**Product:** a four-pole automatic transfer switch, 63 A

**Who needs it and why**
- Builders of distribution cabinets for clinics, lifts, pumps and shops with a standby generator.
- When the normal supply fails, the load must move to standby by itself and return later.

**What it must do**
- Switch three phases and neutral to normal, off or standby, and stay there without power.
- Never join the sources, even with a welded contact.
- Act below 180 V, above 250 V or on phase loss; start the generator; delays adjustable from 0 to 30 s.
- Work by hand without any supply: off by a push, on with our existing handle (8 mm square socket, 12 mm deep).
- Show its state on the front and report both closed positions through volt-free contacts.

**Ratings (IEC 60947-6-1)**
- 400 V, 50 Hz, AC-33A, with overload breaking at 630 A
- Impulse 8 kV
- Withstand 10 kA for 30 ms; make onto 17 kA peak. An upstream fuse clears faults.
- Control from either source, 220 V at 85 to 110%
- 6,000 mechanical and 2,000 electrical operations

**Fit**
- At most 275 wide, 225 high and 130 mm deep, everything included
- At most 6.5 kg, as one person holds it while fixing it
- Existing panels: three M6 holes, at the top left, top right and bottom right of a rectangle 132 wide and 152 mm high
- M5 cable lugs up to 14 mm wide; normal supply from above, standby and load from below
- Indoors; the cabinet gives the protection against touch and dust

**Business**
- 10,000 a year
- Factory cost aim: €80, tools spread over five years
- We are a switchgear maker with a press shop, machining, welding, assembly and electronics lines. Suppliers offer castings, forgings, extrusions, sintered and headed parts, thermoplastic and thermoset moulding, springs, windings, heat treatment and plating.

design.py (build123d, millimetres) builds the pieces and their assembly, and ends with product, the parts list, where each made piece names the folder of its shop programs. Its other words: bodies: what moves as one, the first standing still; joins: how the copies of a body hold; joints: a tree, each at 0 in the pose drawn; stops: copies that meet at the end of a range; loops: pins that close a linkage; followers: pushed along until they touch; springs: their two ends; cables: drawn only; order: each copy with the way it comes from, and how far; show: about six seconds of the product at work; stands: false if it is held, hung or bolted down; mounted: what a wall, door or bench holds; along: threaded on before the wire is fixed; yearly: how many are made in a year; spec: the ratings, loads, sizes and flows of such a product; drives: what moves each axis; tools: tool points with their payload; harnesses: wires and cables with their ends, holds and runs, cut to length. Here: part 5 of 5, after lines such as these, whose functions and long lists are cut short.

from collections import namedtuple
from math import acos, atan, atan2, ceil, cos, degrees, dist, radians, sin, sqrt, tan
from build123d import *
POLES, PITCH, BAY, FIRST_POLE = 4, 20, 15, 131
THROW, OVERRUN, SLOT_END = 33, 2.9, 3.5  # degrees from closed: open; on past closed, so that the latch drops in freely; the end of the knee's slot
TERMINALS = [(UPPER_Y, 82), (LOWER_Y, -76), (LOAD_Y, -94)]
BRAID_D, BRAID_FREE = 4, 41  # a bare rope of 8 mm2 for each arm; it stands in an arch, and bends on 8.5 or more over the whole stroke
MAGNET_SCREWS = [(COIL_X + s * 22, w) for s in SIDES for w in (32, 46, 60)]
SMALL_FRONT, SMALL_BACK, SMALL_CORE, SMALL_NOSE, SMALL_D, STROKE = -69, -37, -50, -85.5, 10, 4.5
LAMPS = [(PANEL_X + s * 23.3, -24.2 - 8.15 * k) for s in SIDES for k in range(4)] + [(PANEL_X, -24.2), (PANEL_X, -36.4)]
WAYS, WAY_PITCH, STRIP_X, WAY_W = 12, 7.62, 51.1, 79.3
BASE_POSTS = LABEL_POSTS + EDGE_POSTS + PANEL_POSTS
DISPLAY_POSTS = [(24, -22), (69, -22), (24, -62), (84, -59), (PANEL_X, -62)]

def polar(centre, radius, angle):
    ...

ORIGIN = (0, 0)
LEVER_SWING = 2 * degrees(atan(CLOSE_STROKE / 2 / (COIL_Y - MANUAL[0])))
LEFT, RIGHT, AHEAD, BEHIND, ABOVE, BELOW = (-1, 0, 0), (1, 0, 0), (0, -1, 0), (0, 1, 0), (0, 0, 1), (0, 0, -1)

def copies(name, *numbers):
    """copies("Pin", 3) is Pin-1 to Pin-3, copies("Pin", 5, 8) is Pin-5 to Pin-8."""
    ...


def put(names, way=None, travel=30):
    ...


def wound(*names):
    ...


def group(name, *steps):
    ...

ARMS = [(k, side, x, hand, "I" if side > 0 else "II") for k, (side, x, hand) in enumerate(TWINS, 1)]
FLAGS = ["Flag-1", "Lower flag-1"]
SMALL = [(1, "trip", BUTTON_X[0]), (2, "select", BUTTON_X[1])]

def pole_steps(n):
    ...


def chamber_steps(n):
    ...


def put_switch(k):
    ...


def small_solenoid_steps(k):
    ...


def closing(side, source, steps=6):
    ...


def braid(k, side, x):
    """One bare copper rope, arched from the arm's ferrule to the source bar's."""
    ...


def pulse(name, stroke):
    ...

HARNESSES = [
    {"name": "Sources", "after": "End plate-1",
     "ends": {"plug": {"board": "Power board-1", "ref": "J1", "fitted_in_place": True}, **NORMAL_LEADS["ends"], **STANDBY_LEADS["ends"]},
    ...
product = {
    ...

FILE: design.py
    "drives": [  # at 85% of the voltage: rated is the least pull, across the open gap, and peak the pull nearly seated
        {"joint": "close", "by": ["Closing coil-1", "Closing plunger-1"], "rated": 245, "peak": 660, "speed": 110},
        *[{"joint": name, "by": [f"Small coil-{k}", f"Small plunger-{k}"], "rated": 24, "peak": 90, "speed": 300} for k, name, _ in SMALL],
    ],
    # Supplies: sources I and II, each 3 x 400 V + N, tapped at the source bars. Phase A of each has a T8A fuse for 10 kA at its bar, and feeds a 12 V module
    # through a fusible resistor and a varistor; phases B and C leave their bars through 3.3 megohms, and are only sensed.
    # The coils take the source that is being switched to, through its own relay, a changeover relay and a T4A fuse in a holder.
    # Closing coil, 220 V, 4.4 A pulse: relay, thermal protector, rectifier, coil. Trip and selection coils, 220 V, 1.9 A pulse: a relay and a bridge each, and a resettable fuse.
    # Microswitch 1 and 3, 12 V, report the position and feed the coils' relays; 2 and 4, up to 250 V 3 A, go to the signal terminals.
    # Display board, 5 V, 60 mA, through the pin header. The sources' plug is pulled for a dielectric test.
    "harnesses": HARNESSES,
    # Main current, 63 A: source bar, two braids, two contact arms, tips, contact bridge, load bar.
    "cables": [braid(k, s, x + hand * BRAID_D / 2) for k, s, x, hand, _ in ARMS],
    "order": [
        put("Frame-1"), put(copies("Weld nut", 2), BELOW, 10), put([*copies("Weld nut", 3, 4), "Weld nut-8"], ABOVE, 10), put(copies("Weld nut", 5, 7), BEHIND, 10),
        put(copies("Bush", 3) + copies("Spacer", 4) + copies("Latch post", 2) + ["Lever stop-1", "Stop pin-1"], RIGHT), put("Bush-4", LEFT),
        put(["Selector stud-1", "Stop rivet-1"], LEFT, 10), put(copies("Stop ring", 2), RIGHT), put(copies("Grommet", 4), RIGHT),
        put(copies("Corner block", 2), AHEAD), put("Corner screw-1", ABOVE), put(["Corner screw-2", "Earth screw-1"], BELOW),
        *[step for k in (1, 2) for step in (group(f"latch {k}", put(f"Latch-{k}"), put(f"Anchor pin-{k}", LEFT)), put(f"@latch {k}", LEFT, 10))],
        put(copies("Small clip", 2), AHEAD, 10), put("Latch spring-1", LEFT, 10),
        group("selector", put("Selector-1"), put("Selector pin-1", RIGHT)), put("@selector", LEFT, 35), put("Clip-4", AHEAD, 10),
        put("Trip bar-1", AHEAD, 60), put("Trip rod-1", LEFT, 110), put(copies("Clip", 5, 8), BELOW, 10), put("Stop pin-2", RIGHT),
        group("closing coil", put("Closing bobbin-1"), put("Core tube-1", ABOVE, 80), *wound("Closing coil-1", "Closing coil tape-1"),
              put("Closing coil pad-1", ABOVE), put("Coil protector-1", AHEAD)),
        *small_solenoid_steps(1), *small_solenoid_steps(2),
        group("solenoids", put("Closing yoke-1"), put("Closing core-1", ABOVE, 80), put("Spring washer-3", BELOW), put("Core screw-1", BELOW), put("@closing coil", ABOVE, 80), put("Magnet plate-1", ABOVE),
              put(copies("Yoke screw", 4), ABOVE), put("Closing spring-1", ABOVE, 80), put("Closing plunger-1", ABOVE, 80), put("Plunger pin-1", RIGHT),
              put("@small solenoid 1", ABOVE), put("@small solenoid 2", ABOVE), put(copies("Small yoke screw", 4), BELOW)),
        put("@solenoids", ABOVE, 160), put(copies("Magnet screw", len(MAGNET_SCREWS)), BEHIND), put("Rectifier-1", BELOW, 80), put("Rectifier screw-1", RIGHT),
        {"put": ["Closing lever-1"], "path": [[0, *polar(ORIGIN, 14, 180 + LEVER_SWING / 2)], [0, 0, 60]]}, put("Manual shaft-1", LEFT, 130), put("Cross pin-1", ABOVE), put("Shaft clip-1", ABOVE, 15),
        group("drive lever", put("Drive lever-1"), put("Pusher pin-1", RIGHT)), put("@drive lever", RIGHT), put("Lever washer-1", RIGHT), put("Lever screw-1", RIGHT),
        put(copies("Interlock washer", 2), RIGHT), put("Interlock bar-1", RIGHT), put(copies("Interlock pin", 2), RIGHT),
        *[step for k in (1, 2) for step in (
            group(f"shaft {k}", put(f"Crank-{k}"), put(f"Crank pin-{k}", RIGHT), put(f"Contact shaft-{k}", RIGHT)), put(f"@shaft {k}", RIGHT),
            group(f"link {k}", put(f"Source link-{k}"), put(f"Knee pin-{k}", LEFT), put(f"Knee roller-{k}", LEFT), put(f"Latch roller-{k}", LEFT), put(f"Roller clip-{k}", BEHIND, 10)),
            put(f"@link {k}", RIGHT))],
        group("pusher", put("Pusher-1"), put("Guide pin-1", RIGHT)), put("@pusher", RIGHT), put(copies("Clip", 3), BEHIND, 10),
        put("Selector link-1", RIGHT), put(copies("Small clip", 3, 4), BEHIND, 10),
        put("Opening spring-1", RIGHT), put(FLAGS, RIGHT, 130),
        *[step for k in (1, 2) for step in (put_switch(2 * k - 1), put(f"Switch separator-{k}", RIGHT), put_switch(2 * k))], put(copies("Switch screw", 4), RIGHT),
        *[step for k in (1, 2) for step in (group(f"strap {k}", put(f"Tie strap-{k}"), put(f"Tie nut-{k}", LEFT)), put(f"@strap {k}", RIGHT))],
        put(copies("Plate screw", 2), RIGHT), put("Side plate-1", RIGHT, 110),
        *[step for n in range(1, POLES + 1) for step in pole_steps(n)],
        put(copies("Tie screw", 2), RIGHT, 110), put("Foot-1", RIGHT), put(copies("Washer", 2), RIGHT), put(copies("Spring washer", 2), RIGHT), put(copies("Tie bolt", 2), RIGHT, 110),
        *[step for n in range(1, POLES + 1) for step in chamber_steps(n)],
        put(copies("Arc cover", POLES), AHEAD), put(copies("Pole label", POLES), AHEAD), put("Source label-1", ABOVE), put(copies("Terminal screw", 3 * POLES), AHEAD, 15),
        put("Drive cover-1", LEFT, 110), put(copies("Drive cover screw", 2), ABOVE), put(copies("Drive cover screw", 3, 4), BELOW),
        group("display", put("Display board-1"), put("Pin header-1", BEHIND), put(copies("Lamp", len(LAMPS)), AHEAD), *[put([f"Key switch-{k}", f"Key stem-{k}"], AHEAD) for k in range(1, 5)],
              *[put([f"Trimmer-{k}", f"Trimmer rotor-{k}"], AHEAD) for k in (1, 2)], put(copies("Key", 4), AHEAD)),
        group("power", put("Power board-1"), put("Header socket-1", AHEAD), put(["Terminal strip-1", *copies("Strip screw", WAYS)], AHEAD)),
        group("controller", put("Controller cover-1"), put("@display", BEHIND), put(copies("Board screw", len(DISPLAY_POSTS)), BEHIND), put(copies("Button", 2), BEHIND),
              put(copies("Button spring", 2), BEHIND, 40), put("@power", BEHIND), put("Controller base-1", BEHIND), put(copies("Base screw", len(BASE_POSTS)), BEHIND)),
        put("@controller", AHEAD, 100), put([*copies("Cover screw", 2), "Middle cover screw-1", *copies("Long cover screw", 2)], AHEAD),
        put(["Keypad overlay-1", "Rating label-1", "Wiring label-1", "Normal label-1", "Standby label-1", "Test label-1", "Isolation label-1"], AHEAD),
    ],
    "show": [
        pulse("trip", STROKE), {"move": {"source I": -THROW}, "seconds": 0.4}, pulse("trip", 0),
        pulse("select", STROKE), *closing(-1, "source II"), pulse("select", 0),
        pulse("trip", STROKE), {"move": {"source II": 0}, "seconds": 0.4}, pulse("trip", 0),
        *closing(1, "source I"),
    ],
    "stands": False,
    "mounted": ["Frame-1", "Foot-1"],
    "spec": {
        "size": [246, 117, 203],
        "grams": 5500,
        "volts": 400, "amps": 63, "hz": 50, "ka": 10, "bil_kv": 8, "watts_lost": 14, "cooling": "AN", "ip": 0,
        "mates": [["Foot-1", "holes 152"], ["Frame-1", "panel slot M6"], ["Manual shaft-1", "square 8"],
                  *[[f"{name} bar-1", "terminal M5"] for name in ("Upper", "Lower", "Load")], *[[name, "M5"] for name in copies("Terminal nut", len(TERMINALS))]],
        "swap": {"pull": AHEAD, "grip": "End plate-1", "release": "three panel screws", "live": False, "tools": True},
    },
}
